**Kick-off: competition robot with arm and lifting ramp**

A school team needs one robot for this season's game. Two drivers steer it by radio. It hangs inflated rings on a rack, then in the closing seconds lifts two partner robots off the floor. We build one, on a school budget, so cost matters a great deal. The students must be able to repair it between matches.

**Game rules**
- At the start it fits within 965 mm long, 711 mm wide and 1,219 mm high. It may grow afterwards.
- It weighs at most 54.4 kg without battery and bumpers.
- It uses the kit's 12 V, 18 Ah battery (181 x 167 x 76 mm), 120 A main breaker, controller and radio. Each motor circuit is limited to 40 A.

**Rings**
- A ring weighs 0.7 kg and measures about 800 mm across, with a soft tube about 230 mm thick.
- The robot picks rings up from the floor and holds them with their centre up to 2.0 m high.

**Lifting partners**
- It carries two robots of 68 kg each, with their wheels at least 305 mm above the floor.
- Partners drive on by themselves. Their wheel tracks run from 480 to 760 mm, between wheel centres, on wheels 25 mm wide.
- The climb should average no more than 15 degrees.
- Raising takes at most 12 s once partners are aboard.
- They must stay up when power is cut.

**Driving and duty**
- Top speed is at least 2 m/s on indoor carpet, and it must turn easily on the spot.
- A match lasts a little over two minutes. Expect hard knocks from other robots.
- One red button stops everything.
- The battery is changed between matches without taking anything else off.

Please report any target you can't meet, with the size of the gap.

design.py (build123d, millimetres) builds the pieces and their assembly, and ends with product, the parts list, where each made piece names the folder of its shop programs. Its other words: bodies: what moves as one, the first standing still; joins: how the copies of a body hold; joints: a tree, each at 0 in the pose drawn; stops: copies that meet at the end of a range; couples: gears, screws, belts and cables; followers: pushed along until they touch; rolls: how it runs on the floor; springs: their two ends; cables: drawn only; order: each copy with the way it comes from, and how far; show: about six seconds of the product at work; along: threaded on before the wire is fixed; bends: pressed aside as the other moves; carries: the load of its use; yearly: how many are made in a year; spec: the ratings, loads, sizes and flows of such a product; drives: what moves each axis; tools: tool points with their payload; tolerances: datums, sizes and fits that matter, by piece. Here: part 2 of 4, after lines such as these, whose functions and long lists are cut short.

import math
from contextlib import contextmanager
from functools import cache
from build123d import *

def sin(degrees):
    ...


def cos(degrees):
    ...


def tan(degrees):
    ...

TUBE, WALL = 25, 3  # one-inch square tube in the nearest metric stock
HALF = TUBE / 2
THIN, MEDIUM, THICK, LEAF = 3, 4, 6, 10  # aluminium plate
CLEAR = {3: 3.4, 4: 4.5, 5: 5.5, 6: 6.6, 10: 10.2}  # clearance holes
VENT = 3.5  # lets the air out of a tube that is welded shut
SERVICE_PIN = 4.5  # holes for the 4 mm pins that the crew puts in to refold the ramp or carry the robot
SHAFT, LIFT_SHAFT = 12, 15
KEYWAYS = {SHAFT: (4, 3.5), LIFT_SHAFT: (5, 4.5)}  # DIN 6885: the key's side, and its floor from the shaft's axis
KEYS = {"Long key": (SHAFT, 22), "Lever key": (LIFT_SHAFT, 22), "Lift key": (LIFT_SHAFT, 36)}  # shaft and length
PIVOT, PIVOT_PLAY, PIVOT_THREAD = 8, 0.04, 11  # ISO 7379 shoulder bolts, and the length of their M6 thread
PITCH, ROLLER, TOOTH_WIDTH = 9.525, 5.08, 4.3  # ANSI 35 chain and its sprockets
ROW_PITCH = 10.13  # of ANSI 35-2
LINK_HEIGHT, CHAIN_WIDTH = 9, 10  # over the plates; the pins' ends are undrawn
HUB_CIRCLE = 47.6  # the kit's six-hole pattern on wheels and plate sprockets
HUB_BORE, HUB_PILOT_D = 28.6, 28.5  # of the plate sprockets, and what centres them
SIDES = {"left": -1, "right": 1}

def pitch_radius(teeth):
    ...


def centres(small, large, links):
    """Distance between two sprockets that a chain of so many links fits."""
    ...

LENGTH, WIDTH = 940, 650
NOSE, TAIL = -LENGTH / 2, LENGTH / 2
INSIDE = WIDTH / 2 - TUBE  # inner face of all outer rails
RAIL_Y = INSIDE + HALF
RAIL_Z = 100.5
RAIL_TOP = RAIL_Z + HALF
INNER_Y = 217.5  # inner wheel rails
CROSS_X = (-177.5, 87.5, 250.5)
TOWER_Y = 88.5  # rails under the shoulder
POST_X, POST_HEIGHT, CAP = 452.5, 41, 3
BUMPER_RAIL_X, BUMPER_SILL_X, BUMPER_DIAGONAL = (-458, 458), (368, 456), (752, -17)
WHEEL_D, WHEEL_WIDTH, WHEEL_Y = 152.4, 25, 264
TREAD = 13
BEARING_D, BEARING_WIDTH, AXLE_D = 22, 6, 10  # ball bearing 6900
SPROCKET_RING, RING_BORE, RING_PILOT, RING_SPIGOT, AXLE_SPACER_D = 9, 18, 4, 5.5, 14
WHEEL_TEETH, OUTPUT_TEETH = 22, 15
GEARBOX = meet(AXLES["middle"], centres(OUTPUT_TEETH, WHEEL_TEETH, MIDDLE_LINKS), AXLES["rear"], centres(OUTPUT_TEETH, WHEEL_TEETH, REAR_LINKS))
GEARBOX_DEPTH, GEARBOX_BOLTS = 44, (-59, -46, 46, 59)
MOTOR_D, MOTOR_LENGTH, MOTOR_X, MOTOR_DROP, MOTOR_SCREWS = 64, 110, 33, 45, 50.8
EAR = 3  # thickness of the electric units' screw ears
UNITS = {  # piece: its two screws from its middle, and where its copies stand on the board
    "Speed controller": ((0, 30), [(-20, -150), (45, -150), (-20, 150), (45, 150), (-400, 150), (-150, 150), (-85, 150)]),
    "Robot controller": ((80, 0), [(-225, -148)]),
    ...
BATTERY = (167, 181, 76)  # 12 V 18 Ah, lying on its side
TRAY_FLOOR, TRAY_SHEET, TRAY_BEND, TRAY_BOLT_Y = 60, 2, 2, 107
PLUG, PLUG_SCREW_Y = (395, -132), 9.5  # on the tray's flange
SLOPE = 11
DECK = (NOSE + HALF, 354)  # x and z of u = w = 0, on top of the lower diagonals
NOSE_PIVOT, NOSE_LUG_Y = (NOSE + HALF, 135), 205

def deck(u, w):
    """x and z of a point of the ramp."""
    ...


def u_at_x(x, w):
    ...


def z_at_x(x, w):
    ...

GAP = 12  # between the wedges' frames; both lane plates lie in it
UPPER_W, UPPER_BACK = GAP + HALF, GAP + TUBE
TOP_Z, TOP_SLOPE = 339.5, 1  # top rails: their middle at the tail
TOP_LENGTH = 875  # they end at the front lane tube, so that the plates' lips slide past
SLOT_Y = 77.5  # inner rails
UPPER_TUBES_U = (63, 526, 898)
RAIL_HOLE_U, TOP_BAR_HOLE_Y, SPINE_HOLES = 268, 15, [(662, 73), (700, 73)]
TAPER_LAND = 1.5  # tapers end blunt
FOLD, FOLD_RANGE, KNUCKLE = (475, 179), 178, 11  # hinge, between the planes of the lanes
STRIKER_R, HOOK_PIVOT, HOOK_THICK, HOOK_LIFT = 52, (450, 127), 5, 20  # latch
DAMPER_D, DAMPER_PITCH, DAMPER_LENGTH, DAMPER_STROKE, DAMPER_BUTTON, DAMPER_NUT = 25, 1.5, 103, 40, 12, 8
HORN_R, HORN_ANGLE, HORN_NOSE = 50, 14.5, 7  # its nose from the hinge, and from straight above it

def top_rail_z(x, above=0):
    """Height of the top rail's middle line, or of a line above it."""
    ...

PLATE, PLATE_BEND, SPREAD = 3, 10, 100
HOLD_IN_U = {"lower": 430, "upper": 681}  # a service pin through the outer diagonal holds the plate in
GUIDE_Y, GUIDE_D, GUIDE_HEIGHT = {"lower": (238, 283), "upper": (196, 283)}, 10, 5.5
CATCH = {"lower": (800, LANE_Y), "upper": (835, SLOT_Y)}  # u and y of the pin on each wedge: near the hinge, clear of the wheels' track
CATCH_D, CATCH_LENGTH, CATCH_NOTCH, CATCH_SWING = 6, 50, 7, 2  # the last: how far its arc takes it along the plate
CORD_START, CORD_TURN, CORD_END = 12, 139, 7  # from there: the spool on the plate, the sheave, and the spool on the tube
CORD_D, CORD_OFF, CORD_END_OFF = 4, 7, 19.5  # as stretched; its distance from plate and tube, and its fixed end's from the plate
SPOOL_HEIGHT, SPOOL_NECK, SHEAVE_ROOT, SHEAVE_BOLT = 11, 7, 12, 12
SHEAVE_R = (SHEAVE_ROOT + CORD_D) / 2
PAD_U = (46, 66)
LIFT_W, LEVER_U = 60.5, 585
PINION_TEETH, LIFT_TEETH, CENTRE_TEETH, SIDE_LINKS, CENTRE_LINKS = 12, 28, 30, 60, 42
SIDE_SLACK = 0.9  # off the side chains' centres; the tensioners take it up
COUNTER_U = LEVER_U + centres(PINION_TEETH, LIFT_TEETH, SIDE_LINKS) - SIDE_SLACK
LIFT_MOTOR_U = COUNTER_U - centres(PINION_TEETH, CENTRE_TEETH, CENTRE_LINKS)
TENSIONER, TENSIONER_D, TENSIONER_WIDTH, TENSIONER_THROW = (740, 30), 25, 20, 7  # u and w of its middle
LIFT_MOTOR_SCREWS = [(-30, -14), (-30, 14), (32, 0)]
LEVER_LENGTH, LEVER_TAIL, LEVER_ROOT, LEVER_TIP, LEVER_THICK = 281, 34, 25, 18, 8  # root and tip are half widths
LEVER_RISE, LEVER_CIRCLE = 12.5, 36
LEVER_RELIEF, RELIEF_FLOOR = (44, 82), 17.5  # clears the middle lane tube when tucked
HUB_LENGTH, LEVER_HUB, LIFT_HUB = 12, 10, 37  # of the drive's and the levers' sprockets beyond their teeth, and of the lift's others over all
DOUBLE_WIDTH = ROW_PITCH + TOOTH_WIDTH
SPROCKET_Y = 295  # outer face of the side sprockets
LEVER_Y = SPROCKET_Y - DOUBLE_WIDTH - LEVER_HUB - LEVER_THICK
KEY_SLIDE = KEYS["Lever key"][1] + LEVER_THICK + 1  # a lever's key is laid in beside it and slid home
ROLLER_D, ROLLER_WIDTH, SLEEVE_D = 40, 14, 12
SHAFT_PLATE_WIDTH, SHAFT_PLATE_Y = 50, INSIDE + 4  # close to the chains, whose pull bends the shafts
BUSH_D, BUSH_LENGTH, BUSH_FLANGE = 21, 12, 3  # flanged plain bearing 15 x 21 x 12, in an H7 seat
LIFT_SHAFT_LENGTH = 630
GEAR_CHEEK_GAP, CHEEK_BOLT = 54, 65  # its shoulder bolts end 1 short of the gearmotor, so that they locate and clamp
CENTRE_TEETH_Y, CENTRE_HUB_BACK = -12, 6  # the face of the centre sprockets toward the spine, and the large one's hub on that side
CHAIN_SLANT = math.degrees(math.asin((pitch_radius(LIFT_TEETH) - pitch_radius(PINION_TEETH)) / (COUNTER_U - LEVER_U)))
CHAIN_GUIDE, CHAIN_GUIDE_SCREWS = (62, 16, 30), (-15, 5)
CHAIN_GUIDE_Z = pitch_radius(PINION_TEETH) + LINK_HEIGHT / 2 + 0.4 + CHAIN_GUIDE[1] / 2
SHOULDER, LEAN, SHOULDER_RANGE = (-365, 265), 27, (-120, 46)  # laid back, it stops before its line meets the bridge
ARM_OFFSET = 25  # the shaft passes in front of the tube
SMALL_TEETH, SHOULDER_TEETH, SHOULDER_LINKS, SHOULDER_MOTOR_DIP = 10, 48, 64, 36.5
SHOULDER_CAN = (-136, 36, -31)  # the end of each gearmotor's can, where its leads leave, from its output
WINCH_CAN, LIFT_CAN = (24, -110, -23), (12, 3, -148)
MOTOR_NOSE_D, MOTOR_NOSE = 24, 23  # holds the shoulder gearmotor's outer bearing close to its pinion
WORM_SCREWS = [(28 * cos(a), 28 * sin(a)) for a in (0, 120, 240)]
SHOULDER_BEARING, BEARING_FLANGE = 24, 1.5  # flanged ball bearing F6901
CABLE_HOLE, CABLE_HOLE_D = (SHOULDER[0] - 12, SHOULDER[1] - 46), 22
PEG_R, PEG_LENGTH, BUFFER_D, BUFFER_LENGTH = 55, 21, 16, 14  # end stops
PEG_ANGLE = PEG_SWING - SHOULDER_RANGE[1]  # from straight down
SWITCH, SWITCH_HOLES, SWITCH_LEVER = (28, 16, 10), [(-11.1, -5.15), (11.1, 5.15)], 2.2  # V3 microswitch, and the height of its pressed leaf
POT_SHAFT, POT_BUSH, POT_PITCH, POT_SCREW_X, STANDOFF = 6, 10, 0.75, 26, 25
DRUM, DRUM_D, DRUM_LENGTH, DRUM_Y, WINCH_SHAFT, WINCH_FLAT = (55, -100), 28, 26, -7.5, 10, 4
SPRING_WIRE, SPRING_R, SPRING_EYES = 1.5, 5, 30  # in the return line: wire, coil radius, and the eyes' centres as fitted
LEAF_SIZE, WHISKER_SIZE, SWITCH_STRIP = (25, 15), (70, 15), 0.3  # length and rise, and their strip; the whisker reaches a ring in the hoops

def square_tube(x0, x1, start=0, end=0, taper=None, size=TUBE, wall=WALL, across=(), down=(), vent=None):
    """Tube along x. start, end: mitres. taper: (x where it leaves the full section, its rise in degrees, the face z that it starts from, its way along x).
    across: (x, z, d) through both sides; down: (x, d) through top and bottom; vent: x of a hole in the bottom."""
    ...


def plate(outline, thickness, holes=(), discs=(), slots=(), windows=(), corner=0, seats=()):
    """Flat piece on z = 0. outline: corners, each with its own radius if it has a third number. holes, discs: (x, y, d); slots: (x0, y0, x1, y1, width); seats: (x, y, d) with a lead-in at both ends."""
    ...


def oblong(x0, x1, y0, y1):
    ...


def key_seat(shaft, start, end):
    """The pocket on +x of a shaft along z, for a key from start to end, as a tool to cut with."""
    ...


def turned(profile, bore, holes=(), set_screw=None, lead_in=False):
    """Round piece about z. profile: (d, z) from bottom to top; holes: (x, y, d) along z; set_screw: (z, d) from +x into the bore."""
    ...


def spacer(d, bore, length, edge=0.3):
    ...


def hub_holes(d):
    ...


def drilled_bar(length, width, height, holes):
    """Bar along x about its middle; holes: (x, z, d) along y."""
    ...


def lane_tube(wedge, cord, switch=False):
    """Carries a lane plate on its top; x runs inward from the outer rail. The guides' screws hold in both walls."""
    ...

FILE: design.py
@cache
def make_cord_sheave():
    """Turns the cord back, so that it is long enough for the plate's travel."""
    low, high = CORD_OFF - CORD_D / 2 - 0.25, CORD_OFF + CORD_D / 2 + 0.25
    return turned([(21, 0), (21, low), (SHEAVE_ROOT, low), (SHEAVE_ROOT, high), (21, high), (21, SHEAVE_BOLT - 0.3)], PIVOT + 0.1)


@cache
def make_rest_pad():
    return plate(oblong(*PAD_U, -10, 10), GAP - PLATE, corner=2)


# ================================================================ upper wedge
def top_rail_meets(w):
    """u at which the top rail's underside crosses the height w."""
    x, z = deck(0, w)
    return (z - top_rail_z(x, -HALF)) / (sin(SLOPE) - cos(SLOPE) * tan(TOP_SLOPE))


@cache
def make_top_rail():
    """x = 0 at the tail; its front is tapered to the plane of the lane."""
    x, z = deck(top_rail_meets(GAP), GAP)
    taper_x = (x - TAIL) * cos(TOP_SLOPE) - (z - TOP_Z) * sin(TOP_SLOPE)
    return square_tube(-TOP_LENGTH, 0, taper=(taper_x, SLOPE - TOP_SLOPE, -HALF, -1))


@cache
def make_upper_outer_diagonal():
    return square_tube(top_rail_meets(GAP + TAPER_LAND), u_at_x(TAIL - TUBE, UPPER_W), 0, -SLOPE, (top_rail_meets(UPPER_BACK), SLOPE - TOP_SLOPE, HALF, -1),
                       across=[(TENSIONER[0] - TENSIONER_THROW, TENSIONER[1] - UPPER_W, 5)], down=[(HOLD_IN_U["upper"], SERVICE_PIN)])


@cache
def make_upper_inner_rail():
    return square_tube(UPPER_TUBES_U[0] - HALF, UPPER_TUBES_U[2] - HALF, down=[(CATCH["upper"][0], CATCH_D), (RAIL_HOLE_U, CLEAR[5])])


@cache
def make_rear_post():
    """Its foot is cut to the plane of the lane, whose plate slides past it."""
    return square_tube(z_at_x(TAIL - HALF, GAP), top_rail_z(TAIL - HALF, -HALF), SLOPE, TOP_SLOPE)


@cache
def make_rear_top_bar():
    return square_tube(-INSIDE, INSIDE, down=[(TOP_BAR_HOLE_Y, VENT)])


@cache
def make_rear_low_bar():
    return square_tube(-INSIDE, INSIDE, down=[(end * y, 4) for y in GUIDE_Y["upper"] for end in (-1, 1)], vent=40)


@cache
def make_front_lane_tube():
    return lane_tube("upper", cord=False)


@cache
def make_middle_lane_tube():
    return lane_tube("upper", cord=True, switch=True)


@cache
def make_bridge():
    """Joins the lanes over the slot; the arm's lug pushes on its front."""
    return square_tube(-SLOT_Y - HALF, SLOT_Y + HALF)


def shaft_plate(u, holes=()):
    """Stands between diagonal and top rail; its origin is the shaft."""
    x, z = deck(u, LIFT_W)
    h = SHAFT_PLATE_WIDTH / 2
    outline = [(dx, z_at_x(x + dx, UPPER_BACK) - z) for dx in (-h, h)] + [(dx, top_rail_z(x + dx, -HALF) - z) for dx in (h, -h)]
    return plate(outline, THICK, holes, seats=[(0, 0, BUSH_D)])


@cache
def make_lever_shaft_plate():
    return shaft_plate(LEVER_U)


@cache
def make_countershaft_plate():
    a = SLOPE + CHAIN_SLANT
    return shaft_plate(COUNTER_U, [(x * cos(a) + CHAIN_GUIDE_Z * sin(a), CHAIN_GUIDE_Z * cos(a) - x * sin(a), 4) for x in CHAIN_GUIDE_SCREWS])


def lift_motor_holes():
    return [(LIFT_MOTOR_U + u, LIFT_W + w, PIVOT) for u, w in LIFT_MOTOR_SCREWS]


@cache
def make_spine():
    """Runs from the bridge to the rear low bar and carries the lift gearmotor. It is reamed first, and welded in on two mandrels through the shaft plates."""
    front, rear, top = UPPER_TUBES_U[1] + HALF, UPPER_TUBES_U[2] + HALF - 4, LIFT_W + 24
    outline = [(front, UPPER_BACK), (rear, UPPER_BACK), (rear, top, 4), (front + 36, top, 10), (front, UPPER_BACK + TUBE - 4)]
    holes = [(LIFT_MOTOR_U, LIFT_W, LIFT_SHAFT + 2), *[(u, w, CLEAR[6]) for u, w in SPINE_HOLES]]
    return plate(outline, THICK, holes, seats=[*[(u, LIFT_W, BUSH_D) for u in (LEVER_U, COUNTER_U)], *lift_motor_holes()])


@cache
def make_gear_cheek():
    """Reamed as a pair with the spine, and located on it by three shoulder bolts."""
    outline = oblong(LIFT_MOTOR_U - 44, COUNTER_U + 32, LIFT_W - 22.5, LIFT_W + 28)
    return plate(outline, THICK, corner=2, seats=[*[(u, LIFT_W, BUSH_D) for u in (LIFT_MOTOR_U, COUNTER_U)], *lift_motor_holes()])


@cache
def make_cheek_standoff():
    return spacer(12, PIVOT + 0.2, GEAR_CHEEK_GAP)


@cache
def make_upper_leaf():
    x, z = FOLD
    outline = [(x, z), (x + 9, z + 4), (x + 9, z + STRIKER_R + 9, 8), (TAIL - 20, z + STRIKER_R + 9, 3), (TAIL - 20, z + 12, 3), (x - 7, z + 8)]
    return plate(outline, LEAF, [(x, z, 6), (x, z + STRIKER_R, 6)], [(x, z, 2 * KNUCKLE)])


def low_bar_seat():
    """Where a plate stands on the rear low bar, from its top round its back."""
    front, rear = UPPER_TUBES_U[2] - HALF + 3, UPPER_TUBES_U[2] + HALF
    return [(*deck(front, UPPER_BACK + 6), 3), deck(front, UPPER_BACK), deck(rear, UPPER_BACK), deck(rear, GAP + 3)]


@cache
def make_inner_leaf():
    """Stands on the rear low bar and holds the other end of hinge bolt and striker."""
    x, z = FOLD
    outline = [(x, z), (x + 9, z + 4), (x + 9, z + STRIKER_R + 9, 8), (x - 12, z + STRIKER_R + 9, 8), *low_bar_seat(), (x - 7, z + 8)]
    return plate(outline, THICK, discs=[(x, z, 2 * KNUCKLE)], seats=[(x, z, PIVOT), (x, z + STRIKER_R, PIVOT)])


@cache
def make_horn():
    """Stands on the rear low bar; its round nose drives a shock absorber in over the last 46 degrees of the fall."""
    nose, seat = Vector(FOLD) + Vector(sin(HORN_ANGLE), cos(HORN_ANGLE)) * HORN_R, low_bar_seat()
    top, under = (Vector(corner[:2]) - nose for corner in (seat[0], seat[-1]))
    sides = [way.normalized().rotate(Axis.Z, turn * math.degrees(math.asin(HORN_NOSE / way.length))) for way, turn in ((top, 1), (under, -1))]
    apex = nose - (sides[0] + sides[1]).normalized() * HORN_NOSE / sin(sides[0].get_angle(sides[1]) / 2)
    return plate([*seat, (apex.X, apex.Y, HORN_NOSE)], LEAF)


def lever_screws():
    return [(LEVER_CIRCLE / 2 * cos(a), LEVER_CIRCLE / 2 * sin(a)) for a in range(45, 360, 90)]


@cache
def make_lever():
    """Its shaft is the origin, its rollers lie on +x."""
    def edge(x, side):
        return x, side * (LEVER_ROOT - x * (LEVER_ROOT - LEVER_TIP) / LEVER_LENGTH)

    nose, (near, far) = LEVER_LENGTH + 16, LEVER_RELIEF
    relief = [(*edge(near - 12, -1), 10), (near, -RELIEF_FLOOR, 10), (far, -RELIEF_FLOOR, 10), (*edge(far + 24, -1), 10)]
    outline = [(*edge(-LEVER_TAIL, -1), 3), *relief, (*edge(nose, -1), 16), (*edge(nose, 1), 16), (*edge(-LEVER_TAIL, 1), 3)]
    key, floor = KEYWAYS[LIFT_SHAFT]
    holes = [(0, 0, LIFT_SHAFT + 0.3), (LEVER_LENGTH, 0, CLEAR[6]), *[(x, y, CLEAR[6]) for x, y in lever_screws()]]
    return plate(outline, LEVER_THICK, holes, slots=[(0, 0, 0, floor + key - 1, key + 1)])


@cache
def make_roller():
    return turned([(ROLLER_D - 4, 0), (ROLLER_D, 2), (ROLLER_D, ROLLER_WIDTH - 2), (ROLLER_D - 4, ROLLER_WIDTH)], SLEEVE_D, lead_in=True)


@cache
def make_roller_sleeve():
    """Clamped against the lever, so that the roller runs free behind its flange."""
    d, length = SLEEVE_D - 0.15, ROLLER_WIDTH + 0.6
    return turned([(d - 0.6, 0), (d, 0.3), (d, length), (17, length), (17, length + 2)], CLEAR[6])


def lift_shaft(seats):
    """Bright bar, sold quenched and tempered to a yield of 900 MPa; z is y. seats: (angle, start, end) of each key; none reaches a bush."""
    with BuildPart() as piece:
        Cylinder(LIFT_SHAFT / 2, LIFT_SHAFT_LENGTH)
        chamfer(piece.edges().filter_by(GeomType.CIRCLE), 1)
        for angle, start, end in seats:
            add(key_seat(LIFT_SHAFT, start, end), rotation=(0, 0, angle), mode=Mode.SUBTRACT)
    return piece.part


def countershaft_seats():
    key, centre = KEYS["Lift key"][1], CENTRE_TEETH_Y + CENTRE_HUB_BACK - LIFT_HUB
    starts = [(0, LIFT_HUB - key - SPROCKET_Y), (0, centre), (180, centre), (0, SPROCKET_Y - LIFT_HUB)]
    return [(angle, start, start + key) for angle, start in starts]


def lever_shaft_seats():
    hub = LEVER_Y + LEVER_THICK
    return [(0, *sorted((side * (hub - KEY_SLIDE), side * (hub + KEYS["Lever key"][1])))) for side in (-1, 1)]


@cache
def make_countershaft():
    return lift_shaft(countershaft_seats())


@cache
def make_lever_shaft():
    return lift_shaft(lever_shaft_seats())


@cache
def make_thrust_spacer():
    return spacer(20, LIFT_SHAFT + 0.25, SHAFT_PLATE_Y + THICK + BUSH_FLANGE - BUSH_LENGTH - SPROCKET_Y - 0.5)


@cache
def make_chain_guide():
    """Keeps a side chain from riding up the teeth of its small sprocket."""
    return drilled_bar(CHAIN_GUIDE[0], CHAIN_GUIDE[2], CHAIN_GUIDE[1], [(x + 17, 0, CLEAR[4]) for x in CHAIN_GUIDE_SCREWS])


@cache
def make_chain_tensioner():
    """An eccentric under a side chain's slack run: turned and clamped by its screw, it takes up from 0.5 to 5 of chain."""
    return turned([(TENSIONER_D - 1, 0), (TENSIONER_D, 0.5), (TENSIONER_D, TENSIONER_WIDTH - 0.5), (TENSIONER_D - 1, TENSIONER_WIDTH)], 0, [(-TENSIONER_THROW, 0, CLEAR[5])])


# ================================================================ bought parts
BELOW = (Align.CENTER, Align.CENTER, Align.MAX)
ABOVE = (Align.CENTER, Align.CENTER, Align.MIN)


def hex_socket(size, top, depth):
    """The pocket for a hex key, as a tool to cut with."""
    with BuildPart() as tool:
        with BuildSketch(Plane.XY.offset(top)):
            RegularPolygon(size / 2, 6, major_radius=False)
        extrude(amount=-depth)
    return tool.part


@cache
def make_button_screw(d, length):
    """ISO 7380."""
    head, height, key = {3: (5.7, 1.65, 2), 4: (7.6, 2.2, 2.5), 5: (9.5, 2.75, 3), 6: (10.5, 3.3, 4)}[d]
    with BuildPart() as piece:
        with BuildSketch(Plane.XZ):
            with BuildLine():
                Polyline((key * 0.65, height), (0, height), (0, -length), (d / 2, -length), (d / 2, 0), (head / 2, 0), (head / 2, height * 0.15))
                RadiusArc((head / 2, height * 0.15), (key * 0.65, height), -head * 0.55)
            make_face()
        revolve(axis=Axis.Z)
        add(hex_socket(key, height, height * 0.6), mode=Mode.SUBTRACT)
    return piece.part


@cache
def make_cap_screw(d, length):
    """ISO 4762."""
    head, key = {5: (8.5, 4), 6: (10, 5), 10: (16, 8)}[d]
    with BuildPart() as piece:
        Cylinder(head / 2, d, align=ABOVE)
        Cylinder(d / 2, length, align=BELOW)
        add(hex_socket(key, d, d / 2), mode=Mode.SUBTRACT)
    return piece.part


@cache
def make_set_screw(d, length):
    """ISO 4026."""
    with BuildPart() as piece:
        Cylinder(d / 2, length, align=BELOW)
        chamfer(piece.edges().filter_by(GeomType.CIRCLE).sort_by(Axis.Z)[0], d * 0.12)
        add(hex_socket(d / 2, 0, d * 0.45), mode=Mode.SUBTRACT)
    return piece.part


@cache
def make_tapping_screw(length):
    """Pan head, 4.2 mm."""
    with BuildPart() as piece:
        Cylinder(4, 3.1, align=ABOVE)
        fillet(piece.edges().sort_by(Axis.Z)[-1], 1.5)
        Cylinder(2.1, length, align=BELOW)
        with Locations((0, 0, 3.1)):
            Box(4, 1, 2, align=BELOW, mode=Mode.SUBTRACT)
            Box(1, 4, 2, align=BELOW, mode=Mode.SUBTRACT)
    return piece.part


@cache
def make_lock_nut(d):
    """ISO 10511."""
    flats, body, height = {4: (7, 3.2, 5), 5: (8, 4.7, 6.2), 6: (10, 5.2, 7), 10: (16, 8.4, 11.4)}[d]
    with BuildPart() as piece:
        with BuildSketch():
            RegularPolygon(flats / 2, 6, major_radius=False)
        extrude(amount=body)
        with Locations((0, 0, body)):
            Cone(flats * 0.47, flats * 0.4, height - body, align=ABOVE)
        Cylinder(d / 2, height, align=ABOVE, mode=Mode.SUBTRACT)
    return piece.part


@cache
def make_shoulder_bolt(length):
    """ISO 7379; the origin is the step that bears on the tapped piece."""
    with BuildPart() as piece:
        Cylinder(3, PIVOT_THREAD, align=BELOW)
        Cylinder((PIVOT - PIVOT_PLAY) / 2, length, align=ABOVE)
        with Locations((0, 0, length)):
            Cylinder(6.5, 5.5, align=ABOVE)
        add(hex_socket(4, length + 5.5, 3.3), mode=Mode.SUBTRACT)
    return piece.part


@cache
def make_spring_pin(d, length):
    """ISO 8752, as squeezed in its hole: free, it is 0.4 larger; its slit is undrawn."""
    return spacer(d, 0.6 * d, length, d / 10)


@cache
def make_key(shaft, length):
    """Placed on the shaft's axis, z along it."""
    key, floor = KEYWAYS[shaft]
    with BuildPart() as piece:
        with Locations((floor + key / 2, 0, 0)):
            Box(key, key, length, align=ABOVE)
    return piece.part


@cache
def make_wheel_bearing_outer():
    return turned([(BEARING_D, 0), (BEARING_D, BEARING_WIDTH)], 14.2)


@cache
def make_wheel_bearing_inner():
    return turned([(13.8, 0), (13.8, BEARING_WIDTH)], AXLE_D)


@cache
def make_shoulder_bearing_outer():
    return turned([(26.5, -BEARING_FLANGE), (26.5, 0), (SHOULDER_BEARING, 0), (SHOULDER_BEARING, 6 - BEARING_FLANGE)], 16.2)


@cache
def make_shoulder_bearing_inner():
    return turned([(15.8, -BEARING_FLANGE), (15.8, 6 - BEARING_FLANGE)], SHAFT)


@cache
def make_flanged_bush():
    """The flange stands on z = 0."""
    return turned([(BUSH_D + 0.04, BUSH_FLANGE - BUSH_LENGTH), (BUSH_D + 0.04, 0), (BUSH_D + 6, 0), (BUSH_D + 6, BUSH_FLANGE)], LIFT_SHAFT + 0.1)


@cache
def make_wheel():
    """Six spokes; a 22 mm pocket in each face of the hub."""
    rim = WHEEL_D / 2 - TREAD
    with BuildPart() as piece:
        with BuildSketch():
            Circle(rim)
            Circle(rim - 5, mode=Mode.SUBTRACT)
            Circle(30)
        extrude(amount=WHEEL_WIDTH)
        with BuildSketch(Plane.XY.offset(3)):
            with PolarLocations(rim - 20, 6, 30):
                Rectangle(36, 15)
        extrude(amount=WHEEL_WIDTH - 6)
        Cylinder(9.5, WHEEL_WIDTH, align=ABOVE, mode=Mode.SUBTRACT)
        with Locations((0, 0, 0), (0, 0, WHEEL_WIDTH - BEARING_WIDTH)):
            Cylinder(BEARING_D / 2 - 0.04, BEARING_WIDTH, align=ABOVE, mode=Mode.SUBTRACT)
        with PolarLocations(HUB_CIRCLE / 2, 6, 30):
            Cylinder(1.65, WHEEL_WIDTH, align=ABOVE, mode=Mode.SUBTRACT)
    return piece.part


@cache
def make_tread():
    return turned([(WHEEL_D - 4, 0), (WHEEL_D, 2), (WHEEL_D, WHEEL_WIDTH - 2), (WHEEL_D - 4, WHEEL_WIDTH)], WHEEL_D - 2 * TREAD)


def toothed_disc(teeth):
    """A sprocket's plate from z = 0."""
    r, step = pitch_radius(teeth), 360 / teeth
    root, tip = r - ROLLER / 2, PITCH / 2 * (0.6 + 1 / tan(180 / teeth))
    flank = [(-0.12, root), (0.12, root), (0.28, r - 0.6), (0.44, tip), (0.56, tip), (0.72, r - 0.6)]
    with BuildPart() as piece:
        with BuildSketch():
            Polygon(*[(radius * cos((n + part) * step), radius * sin((n + part) * step)) for n in range(teeth) for part, radius in flank], align=None)
        extrude(amount=TOOTH_WIDTH)
    return piece.part


def plate_sprocket(teeth, holes):
    with BuildPart() as piece:
        add(toothed_disc(teeth))
        for x, y, d in [(0, 0, HUB_BORE), *holes]:
            with Locations((x, y, 0)):
                Cylinder(d / 2, TOOTH_WIDTH, align=ABOVE, mode=Mode.SUBTRACT)
    return piece.part


HUBS = {  # diameter, where it starts and ends from the first row of teeth, its key, and its set screws' size and length
    "Small sprocket": (25, 0, TOOTH_WIDTH + 18, "Long key", (4, 5)),
    "Lift pinion": (30, 0, LIFT_HUB, "Lift key", (5, 6)),
    "Lift sprocket": (52, 0, DOUBLE_WIDTH + LEVER_HUB, "Lever key", (5, 6)),
    "Centre sprocket": (32, -CENTRE_HUB_BACK, LIFT_HUB - CENTRE_HUB_BACK, "Lift key", (5, 6)),
    "Output sprocket": (30, 0, SPROCKET_RING + 2 * TOOTH_WIDTH + HUB_LENGTH, "Long key", (5, 6)),
}
SET_SCREW_IN = 6  # from the hub's end


def hub_bore(name):
    """Radius of its shaft, width of its key, and the height of the key's top."""
    shaft = KEYS[HUBS[name][3]][0]
    return shaft / 2, KEYWAYS[shaft][0], sum(KEYWAYS[shaft])


def hub_sprocket(name, teeth, rows=(0,), tapped=(), keyways=1, neck=None):
    """One set screw lies over the keyway on +x, the other on +y. neck: the diameter that the hub is grooved to, to clear the chain."""
    (hub, start, end, _, (set_screw, _)), (bore, key, top) = HUBS[name], hub_bore(name)
    with BuildPart() as piece:
        with Locations((0, 0, start)):
            Cylinder(hub / 2, end - start, align=ABOVE)
        if neck:
            add(turned([(hub, 0), (hub, rows[-1] + 9)], neck), mode=Mode.SUBTRACT)
        with Locations(*[(0, 0, z) for z in rows]):
            add(toothed_disc(teeth))
        with Locations((0, 0, start)):
            Cylinder(bore + 0.015, end - start, align=ABOVE, mode=Mode.SUBTRACT)
            with PolarLocations(0, keyways):
                Box(top + 0.3, key, end - start, align=(Align.MIN, Align.CENTER, Align.MIN), mode=Mode.SUBTRACT)
        with BuildSketch(Plane.YZ, Plane.YZ.rotated((0, 0, 90))):
            with Locations((0, end - SET_SCREW_IN)):
                Circle(set_screw / 2)
        extrude(amount=hub / 2, mode=Mode.SUBTRACT)
        for x, y in tapped:
            with Locations((x, y, 0)):
                Cylinder(3, end, align=ABOVE, mode=Mode.SUBTRACT)
    return piece.part


@cache
def make_wheel_sprocket():
    return plate_sprocket(WHEEL_TEETH, hub_holes(CLEAR[4]))


@cache
def make_shoulder_sprocket():
    """x is the arm's v and y its -s."""
    angle = PEG_ANGLE - LEAN
    windows = [(48 * cos(90 + angle + a), 48 * sin(90 + angle + a), 26) for a in range(60, 360, 60)]
    return plate_sprocket(SHOULDER_TEETH, [*hub_holes(CLEAR[5]), (-PEG_R * sin(angle), PEG_R * cos(angle), CLEAR[6]), *windows])


@cache
def make_output_sprocket():
    return hub_sprocket("Output sprocket", OUTPUT_TEETH, (0, SPROCKET_RING + TOOTH_WIDTH))


@cache
def make_small_sprocket():
    return hub_sprocket("Small sprocket", SMALL_TEETH, neck=20)


@cache
def make_lift_pinion():
    return hub_sprocket("Lift pinion", PINION_TEETH, (0, ROW_PITCH), neck=26)


@cache
def make_lift_sprocket():
    return hub_sprocket("Lift sprocket", LIFT_TEETH, (0, ROW_PITCH), lever_screws())


@cache
def make_centre_sprocket():
    """Has two keys, since it carries the torque of both legs."""
    return hub_sprocket("Centre sprocket", CENTRE_TEETH, (0, ROW_PITCH), keyways=2)


def tangent(first, second):
    """The ends of a run of chain from one wheel, (centre, radius), to the next; a wheel outside the loop has a negative radius."""
    (a, ra), (b, rb) = first, second
    out = (b - a).normalized().rotate(Axis.Z, 90 + math.degrees(math.asin((rb - ra) / (b - a).length)))
    return a + out * ra, b + out * rb


@cache
def make_chain(small, large, links, rows=1, tensioned=False):
    """Round a small sprocket at the origin and a large one on +x."""
    r0, r1, span = pitch_radius(small), pitch_radius(large), centres(small, large, links) - SIDE_SLACK * tensioned
    tensioner = Vector(COUNTER_U - TENSIONER[0], LIFT_W - TENSIONER[1]), -(TENSIONER_D + LINK_HEIGHT) / 2 - 0.15
    wheels = [(Vector(0, 0), r0), *[tensioner] * tensioned, (Vector(span, 0), r1)]
    runs = [tangent(wheel, after) for wheel, after in zip(wheels, wheels[1:] + wheels[:1])]
    with BuildLine() as path:
        for (start, end), (after, _) in zip(runs, runs[1:] + runs[:1]):
            Line(start, end)
            TangentArc(end, after, tangent=end - start)
    loop = path.wire()

    def edge(side):
        waist = [(-0.22, 1), (0.22, 1), (0.5, 0.66)]
        spots = [((n + part) / links % 1, share) for n in range(links) for part, share in waist]
        return [loop @ t + (loop % t).rotate(Axis.Z, 90) * side * share * LINK_HEIGHT / 2 for t, share in spots]

    inner, outer = sorted((edge(-1), edge(1)), key=lambda points: max(p.X for p in points))
    pins = [loop @ (n / links) for n in range(links)]
    gap, middles = TOOTH_WIDTH / 2 + 0.04, [(n - (rows - 1) / 2) * ROW_PITCH for n in range(rows)]
    faces = [middles[0] - CHAIN_WIDTH / 2, *[z + way * gap for z in middles for way in (-1, 1)], middles[-1] + CHAIN_WIDTH / 2]
    with BuildPart() as piece:
        for low, high in zip(faces[::2], faces[1::2]):
            with BuildSketch(Plane.XY.offset(low)):
                Polygon(*outer, align=None)
                Polygon(*inner, align=None, mode=Mode.SUBTRACT)
            extrude(amount=high - low, dir=(0, 0, 1))
        with Locations(*[p + Vector(0, 0, z) for p in pins for z in middles if p.length > r0 + 6 and (p - Vector(span, 0)).length > r1 + 6]):
            Cylinder(ROLLER / 2, 2 * gap)
    return piece.part


def keyed_output(shaft, length, seat, inside=10):
    """A gearmotor's output: z = 0 at the case's face; seat: where its key may lie."""
    with BuildPart() as piece:
        with Locations((0, 0, -inside)):
            Cylinder(shaft / 2, length + inside, align=ABOVE)
        add(key_seat(shaft, *seat), mode=Mode.SUBTRACT)
    return piece.part


GEARBOX_LID = 8
GEARBOX_SCREWS = [(x, RAIL_Z - GEARBOX[1]) for x in GEARBOX_BOLTS]


FIRST_MESH, SECOND_MESH, GEAR_WIDTH = -32, -19, 10  # where the two stages lie behind the mounting face
PINION_R, MOTOR_SHAFT, MOTOR_FLAT, MOTOR_PILOT = 7, 8, 3, 19
PINION_SEAT = GEARBOX_DEPTH + FIRST_MESH  # from the motor's face
CLUSTER_R, BULL_R = MOTOR_X - PINION_R - 0.5, MOTOR_DROP - 11.6


@cache
def make_drive_gearbox():
    """Output at the origin, y up, mounting face on z = 0; the motors' screws are reached through the front plate."""
    motors = [(end * MOTOR_X, -MOTOR_DROP) for end in (-1, 1)]
    with BuildPart() as piece:
        with BuildSketch():
            with BuildLine():
                FilletPolyline((-66, -80), (66, -80), (66, -5), (26, 40), (-26, 40), (-66, -5), radius=12, close=True)
            make_face()
        extrude(amount=-GEARBOX_DEPTH)
        for y, r, z in ((0, BULL_R, SECOND_MESH), (-MOTOR_DROP, CLUSTER_R, FIRST_MESH)):
            with Locations((0, y, -GEARBOX_DEPTH + 4)):
                Cylinder(SHAFT / 2 + 0.05, GEARBOX_DEPTH - (8 if y else 4), align=ABOVE, mode=Mode.SUBTRACT)
            with Locations((0, y, FIRST_MESH - 0.3)):
                Cylinder(r + 2, SECOND_MESH - FIRST_MESH + GEAR_WIDTH + 0.6, align=ABOVE, mode=Mode.SUBTRACT)
        with Locations(*GEARBOX_SCREWS):
            Cylinder(2.5, 14, align=BELOW, mode=Mode.SUBTRACT)
        with Locations(*[(x, y + end * MOTOR_SCREWS / 2) for x, y in motors for end in (-1, 1)]):
            Cylinder(5.5, GEARBOX_DEPTH - GEARBOX_LID, align=BELOW, mode=Mode.SUBTRACT)
            Cylinder(CLEAR[5] / 2, GEARBOX_DEPTH, align=BELOW, mode=Mode.SUBTRACT)
        with Locations(*[(x, y, -GEARBOX_DEPTH) for x, y in motors]):
            Cylinder(MOTOR_PILOT / 2 + 0.05, PINION_SEAT + GEAR_WIDTH + 0.3, align=ABOVE, mode=Mode.SUBTRACT)
    return piece.part


@cache
def make_gearbox_output():
    """Shaft and bull gear; the gearbox's teeth are undrawn."""
    with BuildPart() as piece:
        add(keyed_output(SHAFT, 63, (32, 64), GEARBOX_DEPTH - 4.3))
        with Locations((0, 0, SECOND_MESH)):
            Cylinder(BULL_R, GEAR_WIDTH, align=ABOVE)
    return piece.part


@cache
def make_cluster_gear():
    journal, step, small = SHAFT, FIRST_MESH + GEAR_WIDTH, 2 * (MOTOR_DROP - BULL_R - 0.5)
    return turned([(journal, 4.3 - GEARBOX_DEPTH), (journal, FIRST_MESH), (2 * CLUSTER_R, FIRST_MESH), (2 * CLUSTER_R, step), (small, step),
                   (small, SECOND_MESH + GEAR_WIDTH), (journal, SECOND_MESH + GEAR_WIDTH), (journal, -4.3)], 0)


@cache
def make_motor_pinion():
    """Its bore has the flat of the motor's shaft."""
    with BuildPart() as piece:
        with BuildSketch() as bore:
            Circle(MOTOR_SHAFT / 2 + 0.01)
            split(bisect_by=Plane.YZ.offset(MOTOR_FLAT + 0.01), keep=Keep.BOTTOM)
        with BuildSketch(Plane.XY.offset(FIRST_MESH)) as ring:
            Circle(PINION_R)
            add(bore.sketch, mode=Mode.SUBTRACT)
        extrude(ring.sketch, amount=GEAR_WIDTH)
    return piece.part


@cache
def make_drive_motor():
    """Can, magnets and brushes; its face lies on z = 0."""
    with BuildPart() as piece:
        Cylinder(MOTOR_D / 2, MOTOR_LENGTH, align=BELOW)
        chamfer(piece.edges().filter_by(GeomType.CIRCLE).sort_by(Axis.Z)[0], 3)
        Cylinder(MOTOR_PILOT / 2, 2, align=ABOVE)
        with Locations((0, 0, 2)):
            Cylinder(MOTOR_SHAFT / 2 + 0.05, MOTOR_LENGTH - 1, align=BELOW, mode=Mode.SUBTRACT)
        with Locations((0, 0, -14)):
            Cylinder(21.5, MOTOR_LENGTH - 28, align=BELOW, mode=Mode.SUBTRACT)
        with Locations((0, -MOTOR_SCREWS / 2), (0, MOTOR_SCREWS / 2)):
            Cylinder(2.5, 10, align=BELOW, mode=Mode.SUBTRACT)
    return piece.part


@cache
def make_motor_rotor():
    """Shaft, commutator and armature."""
    back = 14.3 - MOTOR_LENGTH
    profile = [(MOTOR_SHAFT, 4 - MOTOR_LENGTH), (MOTOR_SHAFT, back), (22, back), (22, back + 16), (42, back + 16), (42, -14.3), (MOTOR_SHAFT, -14.3), (MOTOR_SHAFT, PINION_SEAT + GEAR_WIDTH)]
    with BuildPart() as piece:
        add(turned(profile, 0))
        with Locations((MOTOR_FLAT, 0, PINION_SEAT)):
            Box(MOTOR_SHAFT, MOTOR_SHAFT, GEAR_WIDTH, align=(Align.MIN, Align.CENTER, Align.MIN), mode=Mode.SUBTRACT)
    return piece.part


def worm_gearmotor(case, depth, can, can_length, can_end, way, shaft, screw, nose=0):
    """Mounting face on z = 0, output at the origin; the motor's can runs the given way from its end, and the worm's housing on from there."""
    with BuildPart() as piece:
        Cylinder(case / 2, depth, align=BELOW)
        with Locations(Plane(can_end, z_dir=way)):
            Cylinder(can / 2, can_length, align=ABOVE)
            Cylinder(can / 4, can_length + 0.7 * case, align=ABOVE)
        if nose:
            Cylinder(MOTOR_NOSE_D / 2, nose, align=ABOVE)
        with Locations((0, 0, nose)):
            Cylinder(shaft / 2 + 0.05, nose + 10, align=BELOW, mode=Mode.SUBTRACT)
        with Locations(*WORM_SCREWS):
            Cylinder(screw / 2, 14, align=BELOW, mode=Mode.SUBTRACT)
    return piece.part


@cache
def make_shoulder_gearmotor():
    return worm_gearmotor(88, 40, 60, 105, SHOULDER_CAN, (1, 0, 0), SHAFT, 6, MOTOR_NOSE)


@cache
def make_shoulder_gearmotor_output():
    return keyed_output(SHAFT, 50, (27, 51))


@cache
def make_winch_gearmotor():
    """x is the arm's v and y its -s; the motor lies up the arm."""
    return worm_gearmotor(72, 34, 44, 85, WINCH_CAN, (0, 1, 0), WINCH_SHAFT, 5)


@cache
def make_winch_gearmotor_output():
    with BuildPart() as piece:
        with Locations((0, 0, -10)):
            Cylinder(WINCH_SHAFT / 2, 41, align=ABOVE)
        with Locations((WINCH_FLAT, 0, 8)):
            Box(4, WINCH_SHAFT, 30, align=(Align.MIN, Align.CENTER, Align.MIN), mode=Mode.SUBTRACT)
    return piece.part

@cache
def make_lift_gearmotor():
    """A 550 motor drives the worm through a bevel pair; the clutch and two 45 mm planetary stages follow, in line with the output. x is u, y is w."""
    with BuildPart() as piece:
        with BuildSketch():
            with Locations((1, 4.5)):
                RectangleRounded(80, 54, 6)
        extrude(amount=-40)
        with BuildSketch(Plane.XY.offset(-40)):
            with Locations((2, 4)):
                RectangleRounded(68, 46, 5)
        extrude(amount=-52)
        with Locations(LIFT_CAN):
            Cylinder(18, 56, align=ABOVE)
        Cylinder(LIFT_SHAFT / 2 + 0.05, 10, align=BELOW, mode=Mode.SUBTRACT)
        with Locations(*LIFT_MOTOR_SCREWS):
            Cylinder(3, 15, align=BELOW, mode=Mode.SUBTRACT)
    return piece.part


@cache
def make_lift_gearmotor_output():
    end = THICK - CENTRE_TEETH_Y + LIFT_HUB
    return keyed_output(LIFT_SHAFT, 90, (end - KEYS["Lift key"][1], end))


@cache
def make_potentiometer():
    """Its threaded bush stands on z = 0; three lugs at the back."""
    with BuildPart() as piece:
        Cylinder(11, 19, align=BELOW)
        Cylinder(POT_BUSH / 2, MEDIUM, align=ABOVE)
        with Locations((0, 0, MEDIUM)):
            Cylinder(POT_SHAFT / 2 + 0.03, 10, align=BELOW, mode=Mode.SUBTRACT)
        with Locations((0, 0, -19)):
            with GridLocations(5, 1, 3, 1):
                Box(2, 0.6, 3, align=BELOW)
    return piece.part


@cache
def make_potentiometer_shaft(length):
    with BuildPart() as piece:
        with Locations((0, 0, MEDIUM - 10)):
            Cylinder(POT_SHAFT / 2, 10 + length, align=ABOVE)
    return piece.part


SWITCH_TAGS = [(-SWITCH[0] / 2 - 4, y, SWITCH[2] / 2) for y in (-3, 3)]


@cache
def make_microswitch():
    """Lies on z = 0 with its plunger toward +y and its tags toward -x."""
    length, height, thick = SWITCH
    with BuildPart() as piece:
        with BuildSketch():
            RectangleRounded(length, height, 1.5)
            with Locations((-4, height / 2)):
                Rectangle(2.5, 2.4)
            with Locations(*SWITCH_HOLES):
                Circle(1.55, mode=Mode.SUBTRACT)
        extrude(amount=thick)
        with Locations(*SWITCH_TAGS):
            Box(5, 0.6, 4.8, align=(Align.MIN, Align.CENTER, Align.CENTER))
    return piece.part


@cache
def make_switch_leaf(length, rise):
    """Drawn free; it is rooted in the switch's top and lies over the plunger."""
    top = SWITCH[1] / 2
    root, tip = Vector(-10, top), Vector(-10 + length * cos(rise), top + length * sin(rise))
    with BuildPart() as piece:
        with BuildSketch(Plane.XY.offset(SWITCH[2] / 2)):
            Polygon((-12.5, top), root, tip, tip + Vector(0, SWITCH_STRIP), root + Vector(0, SWITCH_STRIP), (-12.5, top + SWITCH_STRIP), align=None)
        extrude(amount=2, both=True)
    return piece.part


@cache
def make_rubber_buffer():
    """Rubber vulcanised on a steel core."""
    return turned([(BUFFER_D, 0), (BUFFER_D, BUFFER_LENGTH)], 11)


@cache
def make_buffer_core():
    return turned([(11, 0), (11, BUFFER_LENGTH)], 6.1)


@cache
def make_grommet():
    return turned([(CABLE_HOLE_D + 3, -2), (CABLE_HOLE_D + 3, 0), (CABLE_HOLE_D, 0), (CABLE_HOLE_D, THICK), (CABLE_HOLE_D + 3, THICK), (CABLE_HOLE_D + 3, THICK + 2)], 16)


@cache
def make_post_cap():
    with BuildPart() as piece:
        Box(TUBE, TUBE, CAP, align=ABOVE)
        Box(TUBE - 2 * WALL, TUBE - 2 * WALL, 12, align=BELOW)
    return piece.part


@cache
def make_elastic_cord():
    """As stretched, from its eye on the plate along x, round the sheave, and back to its other eye; z points away from the plate."""
    turn, thin = Vector(CORD_TURN - CORD_START, 0, SHEAVE_R), 1.5
    end, eye = Vector(CORD_END - CORD_START, 0, CORD_END_OFF - CORD_OFF), SPOOL_NECK / 2 + thin
    back = (end - turn).normalized().rotate(Axis.Y, math.degrees(math.asin(SHEAVE_R / (end - turn).length)))
    leave = turn + back.rotate(Axis.Y, 90) * SHEAVE_R
    with BuildPart() as piece:
        with BuildLine() as path:
            Line((eye + 2 * thin, 0, 0), (turn.X, 0, 0))
            TangentArc((turn.X, 0, 0), leave, tangent=(1, 0, 0))
            Line(leave, end - back * (eye + 2 * thin))
        with BuildSketch(Plane.YZ.offset(eye + 2 * thin)):
            Circle(CORD_D / 2)
        sweep(path=path.wire())
        for centre, way, axis in ((Vector(), Vector(1, 0, 0), (0, 0, 1)), (end, -back, (0, 1, 0))):
            with Locations(Plane(centre, x_dir=-way, z_dir=axis)):
                add(turned([(2 * (eye + thin), -thin), (2 * (eye + thin), thin)], SPOOL_NECK))
            with Locations(Plane(centre + way * eye, z_dir=way)):
                Cylinder(thin - 0.3, 2 * thin, align=ABOVE)
    return piece.part


@cache
def make_line_spring():
    """As fitted; the middle of its upper eye is the origin."""
    r = SPRING_WIRE / 2
    with BuildPart() as piece:
        with Locations((0, 0, -SPRING_EYES + SPRING_R - r)):
            Cylinder(SPRING_R + r, SPRING_EYES - 2 * (SPRING_R - r), align=ABOVE)
        with Locations((0, 0, -SPRING_EYES + SPRING_R + r)):
            Cylinder(SPRING_R - r, SPRING_EYES - 2 * (SPRING_R + r), align=ABOVE, mode=Mode.SUBTRACT)
        with Locations((0, 0, 0.2), (0, 0, -SPRING_EYES - 0.2)):
            Torus(SPRING_R, r, rotation=(0, 90, 90))
    return piece.part


@cache
def make_damper():
    """Its case is threaded from the nose on z = 0 to the knob that sets it."""
    with BuildPart() as piece:
        add(turned([(18, -DAMPER_LENGTH - 8), (18, -DAMPER_LENGTH), (DAMPER_D, -DAMPER_LENGTH), (DAMPER_D, -1), (DAMPER_D - 2, 0)], 0))
        Cylinder(4.05, 10, align=BELOW, mode=Mode.SUBTRACT)
        with Locations((0, 0, -10)):
            Cylinder(9, DAMPER_STROKE + 8, align=BELOW, mode=Mode.SUBTRACT)
    return piece.part


@cache
def make_damper_plunger():
    """Piston, rod and button, as its spring holds them out."""
    top = DAMPER_STROKE + DAMPER_BUTTON
    return turned([(17.9, -18), (17.9, -10), (8, -10), (8, DAMPER_STROKE), (22, DAMPER_STROKE), (22, top - 1), (20, top)], 0)


@cache
def make_damper_nut():
    with BuildPart() as piece:
        with BuildSketch():
            RegularPolygon(16, 6, major_radius=False)
            Circle(DAMPER_D / 2, mode=Mode.SUBTRACT)
        extrude(amount=DAMPER_NUT)
    return piece.part


def cased_unit(name, length, width, height, blocks=(), studs=()):
    """An electric unit on a foot plate with two screw ears. blocks: (x, y, length, width, top); studs: (x, y, d, top)."""
    dx, dy = UNITS[name][0]
    with BuildPart() as piece:
        with BuildSketch():
            RectangleRounded(max(length, 2 * dx + 10), max(width, 2 * dy + 10), 3)
            with Locations((-dx, -dy), (dx, dy)):
                Circle(CLEAR[4] / 2, mode=Mode.SUBTRACT)
        extrude(amount=EAR)
        with BuildSketch():
            RectangleRounded(length, width, 3)
        extrude(amount=height)
        for x, y, block_length, block_width, top in blocks:
            with Locations((x, y, 0)):
                Box(block_length, block_width, top, align=ABOVE)
        for x, y, d, top in studs:
            with Locations((x, y, 0)):
                Cylinder(d / 2, top, align=ABOVE)
    return piece.part


CONTROLLER_POSTS = {"supply": [(-24, -9), (-24, 9)], "motor": [(24, -9), (24, 9)]}  # plus first
CONTROLLER_POST_TOP = 22


@cache
def make_speed_controller():
    """Four screw terminals round a 40 mm fan."""
    with BuildPart() as piece:
        add(cased_unit("Speed controller", 56, 48, 18, [(0, 0, 38, 40, 48)], [(x, y, 7, CONTROLLER_POST_TOP) for pair in CONTROLLER_POSTS.values() for x, y in pair]))
        with BuildSketch(Plane.XY.offset(48)):
            Circle(17.5)
            Circle(8, mode=Mode.SUBTRACT)
            with PolarLocations(12, 7):
                Rectangle(14, 2, rotation=30, mode=Mode.SUBTRACT)
        extrude(amount=-8, mode=Mode.SUBTRACT)
    return piece.part


@cache
def make_robot_controller():
    """Pin headers along its left edge, serial ports and supply tabs on top."""
    return cased_unit("Robot controller", 148, 88, 22, [(-35, -32, 64, 9, 28), (37, -32, 64, 9, 28), (-55, 20, 14, 32, 30), (-25, 20, 14, 32, 30), (55, 25, 14, 22, 30), (25, 30, 12, 8, 28)])


@cache
def make_radio_modem():
    return cased_unit("Radio modem", 56, 64, 26, [(14, 10, 14, 32, 32)], [(-18, 22, 9, 44), (-18, 22, 6, 95)])


@cache
def make_main_breaker():
    """Its button is the robot's stop."""
    return cased_unit("Main breaker", 46, 52, 26, [(8, 0, 16, 30, 36)], [(-12, -16, 6, 40), (-12, 16, 6, 40), (8, 0, 11, 44)])


@cache
def make_backup_battery():
    return cased_unit("Backup battery", 44, 54, 30)


@cache
def make_distribution_block():
    """Plus on the left, minus on the right."""
    return cased_unit("Distribution block", 60, 60, 30, [(0, y, 54, 24, 42) for y in (-15, 15)])


@cache
def make_small_breaker_panel():
    return cased_unit("Small breaker panel", 70, 104, 18, [(-6, y, 20, 7, 38) for y in (-30, -10, 10, 30)], [(-26, -40, 6, 26), (-26, 40, 6, 26)])


@cache
def make_drive_breaker_block():
    return cased_unit("Drive breaker block", 66, 88, 20, [(0, y, 30, 10, 48) for y in (-30, -10, 10, 30)])


@cache
def make_robot_plug():
    """SB50 half, screwed down behind its mouth."""
    with BuildPart() as piece:
        with BuildSketch():
            Rectangle(48, 37)
        extrude(amount=16)
        with Locations(*[(0, end * PLUG_SCREW_Y, 0) for end in (-1, 1)]):
            Cylinder(CLEAR[4] / 2, 16, align=ABOVE, mode=Mode.SUBTRACT)
            with Locations((0, 0, EAR)):
                Cylinder(4.5, 16, align=ABOVE, mode=Mode.SUBTRACT)
        with Locations((24, 0, 8)):
            Box(28, 30, 9, mode=Mode.SUBTRACT)
    return piece.part


@cache
def make_battery_plug():
    with BuildPart() as piece:
        Box(34, 37, 15, align=(Align.MIN, Align.CENTER, Align.CENTER))
        Box(14, 30, 9.06, align=(Align.MAX, Align.CENTER, Align.CENTER))
    return piece.part


@cache
def make_battery():
    """Its terminals stand in two recesses of the upper edge at -x."""
    length, width, height = BATTERY
    with BuildPart() as piece:
        Box(length, width, height, align=ABOVE)
        fillet(piece.edges().filter_by(Axis.Y), 3)
        with Locations(*[(-length / 2 + 8, y, height - 18) for y in (-70, 70)]):
            Box(16, 26, 18, align=ABOVE, mode=Mode.SUBTRACT)
            Box(12, 12, 12, align=ABOVE)
    return piece.part


@cache
def make_battery_strap():
    """Fore and aft round the battery and the tray's floor, between its tabs; z = 0 is the tray's underside."""
    length, height = BATTERY[0], BATTERY[2] + TRAY_SHEET
    with BuildPart() as piece:
        with BuildSketch(Plane.XZ):
            with Locations((0, height / 2)):
                RectangleRounded(length + 4, height + 4, 2)
                Rectangle(length, height, mode=Mode.SUBTRACT)
        extrude(amount=19, both=True)
    return piece.part


# ================================================================ placing the copies, in the order of assembly
# Screws that end in metal threads, and the potentiometers' bushes, go in with thread lock. Bolts through hollow tube are only snugged, and kept by their lock nuts.
# Weld beads are dressed flush where a moving piece passes; beads and thread lock are undrawn
PLACES, BODIES, JOINS, STEPS = {}, {"chassis": []}, [], [[]]
X, Y, Z = Vector(1, 0, 0), Vector(0, 1, 0), Vector(0, 0, 1)
WORLD = Location()
RAMP = Pos(DECK[0], 0, DECK[1]) * Rot(0, SLOPE, 0)  # u, y, w
ARM = Pos(SHOULDER[0], 0, SHOULDER[1]) * Rot(0, LEAN, 0) * Pos(ARM_OFFSET, 0, 0)  # v, y, s


def spot(frame, *point):
    return (frame * Pos(*point)).position


def heading(frame, way):
    return spot(frame, *way) - frame.position


def aimed(point, z_dir, x_dir=None):
    return Plane(point, x_dir=x_dir, z_dir=z_dir).location


def upright(y, thickness, side=1):
    """A plate drawn in x and z, from y outward on that side."""
    return Pos(0, y + thickness if side > 0 else -y, 0) * Rot(90, 0, 0)


def facing(x, y, z, side, x_dir=None):
    """Something round, its axis pointing to that side; its own y is up unless x_dir is given."""
    return aimed((x, y, z), Y * side, x_dir or X * -side)


def crosswise(x, z, side=1):
    """A tube that runs from the middle of the robot to that side."""
    return aimed((x, 0, z), Z, Y * side)


def standing(x, y, z=0):
    return aimed((x, y, z), -X, Z)


def copy(piece, place, body):
    PLACES.setdefault(piece, []).append(place)
    name = f"{piece}-{len(PLACES[piece])}"
    BODIES.setdefault(body, []).append(name)
    return name


def step(names, way, travel, aside=None):
    """way: where it comes from, or a list of moves from its place outward. aside: copies that are pushed off their place meanwhile."""
    moves = {"path": [list(move) for move in way]} if isinstance(way, list) else {"from": [round(c, 5) for c in way], "travel": travel}
    STEPS[-1].append({"put": names, **moves, **({"aside": {name: list(move) for name, move in aside.items()}} if aside else {})})


def put(piece, place, body, way=None, travel=60, aside=None, **joined):
    """One copy, brought in from way (its own +z if left out), and joined to others: weld=[...], press=[...], glue=[...]."""
    name = copy(piece, place, body)
    step([name], heading(place, Z) if way is None else way, travel, aside)
    JOINS.extend([name, other, kind] for kind, others in joined.items() for other in others)
    return name


def put_unit(parts, way, travel=60):
    """The parts of one bought unit, each (piece, place, body), in one step."""
    names = [copy(*part) for part in parts]
    step(names, way, travel)
    return names


def put_around(piece, place, body, how):
    name = copy(piece, place, body)
    STEPS[-1].append({"put": [name], "in_place": how})
    return name


@contextmanager
def group(name, way, travel):
    """What is built aside first."""
    STEPS.append([])
    yield
    steps = STEPS.pop()
    STEPS[-1].append({"group": name, "steps": steps})
    step(["@" + name], way, travel)


def screw(d, length, place, body, kind="Button screw"):
    """place: where the head bears, its z away from the work."""
    return put(f"{kind} M{d}x{length}", place, body, travel=length + 2)


def bolt(d, length, grip, place, body, kind="Button screw"):
    screw(d, length, place, body, kind)
    put(f"Lock nut M{d}", place * Pos(0, 0, -grip) * Rot(180, 0, 0), body, travel=length - grip + 2)


def key_in(hub, place, body, way=None, aside=None):
    """The key of a sprocket with a hub; place is the sprocket's."""
    _, _, end, key, _ = HUBS[hub]
    length = KEYS[key][1]
    return put(key, place * Pos(0, 0, end - length), body, way, length + 4, aside)


def set_screws_in(hub, place, body):
    (_, _, end, _, (d, length)), (bore, _, top) = HUBS[hub], hub_bore(hub)
    for way, tip in ((X, top), (Y, bore)):
        put(f"Set screw M{d}x{length}", place * aimed(way * (tip + length) + Z * (end - SET_SCREW_IN), way), body, travel=25)


def fit_switch(place, body, way, kind=("Microswitch", "Switch leaf")):
    """It and its two screws come from the same side; gives its leaf."""
    switch, leaf = put_unit([(piece, place, body) for piece in kind], way, 20)
    for x, y in SWITCH_HOLES:
        screw(3, 14, aimed(spot(place, x, y, SWITCH[2] / 2) + way * SWITCH[2] / 2, way), body)
    return leaf


def chain(piece, small, large, y, body, frame=WORLD):
    """Closed with a joining link round the sprockets at small and large (x and z)."""
    way = Vector(large[0] - small[0], 0, large[1] - small[1])
    return put_around(piece, frame * aimed((small[0], y, small[1]), -Y, way), body, "opened")


JOINTS, COUPLES, STOPS, SPRINGS, DRIVES = [], [], [], [], []


def joint(name, on, at, axis=Y, kind="hinge", moves=None, **more):
    JOINTS.append({"name": name, "type": kind, "on": on, "moves": moves or name, "at": list(at), "axis": list(axis), **more})


def chained(follows, drive, follower, driver, belt):
    COUPLES.append({"follows": follows, "drive": drive, "between": [follower, driver], "belt": belt})


# ---------------------------------------------------------------- chassis frame, TIG welded
C = "chassis"
side_rails = {-1: put("Side rail", Pos(0, -RAIL_Y, RAIL_Z), C)}
front_tube = put("End tube", crosswise(NOSE + HALF, RAIL_Z), C, weld=[side_rails[-1]])
side_rails[1] = put("Side rail", Pos(0, RAIL_Y, RAIL_Z), C, weld=[front_tube])
stubs = {side: put("Tail stub", crosswise(TAIL - HALF, RAIL_Z, side), C, weld=[side_rails[side]]) for side in SIDES.values()}
inner_rails = [put("Inner rail", Pos(0, side * INNER_Y, RAIL_Z), C, weld=[front_tube, stubs[side]]) for side in SIDES.values()]
cross_tubes = [put("Cross tube", crosswise(x, RAIL_Z), C, weld=inner_rails) for x in CROSS_X]
rear_posts = {}
for side in SIDES.values():
    put("Tower rail", Pos(0, side * TOWER_Y, RAIL_Z), C, weld=[front_tube, cross_tubes[0]])
    put("Corner post", standing(-POST_X, side * RAIL_Y, RAIL_TOP), C, Z, weld=[side_rails[side]])
    rear_posts[side] = put("Corner post", standing(POST_X, side * RAIL_Y, RAIL_TOP), C, Z, weld=[side_rails[side]])
    put("Nose lug", Pos(NOSE_PIVOT[0], 0, NOSE_PIVOT[1]) * upright(NOSE_LUG_Y, LEAF, side), C, Z, weld=[front_tube])
post_caps = [put("Post cap", Pos(POST_X, side * RAIL_Y, RAIL_TOP + POST_HEIGHT), C, press=[rear_posts[side]]) for side in SIDES.values()]
for side in SIDES.values():
    for x in BUMPER_RAIL_X:
        screw(5, 25, facing(x, side * WIDTH / 2, RAIL_Z, side), C)


# ---------------------------------------------------------------- drive
def press_bearing(seat, body, way, into):
    JOINS.append([put_unit([("Wheel bearing outer", seat, body), ("Wheel bearing inner", seat, C)], way, 20)[0], into, "press"])


TYRES = []
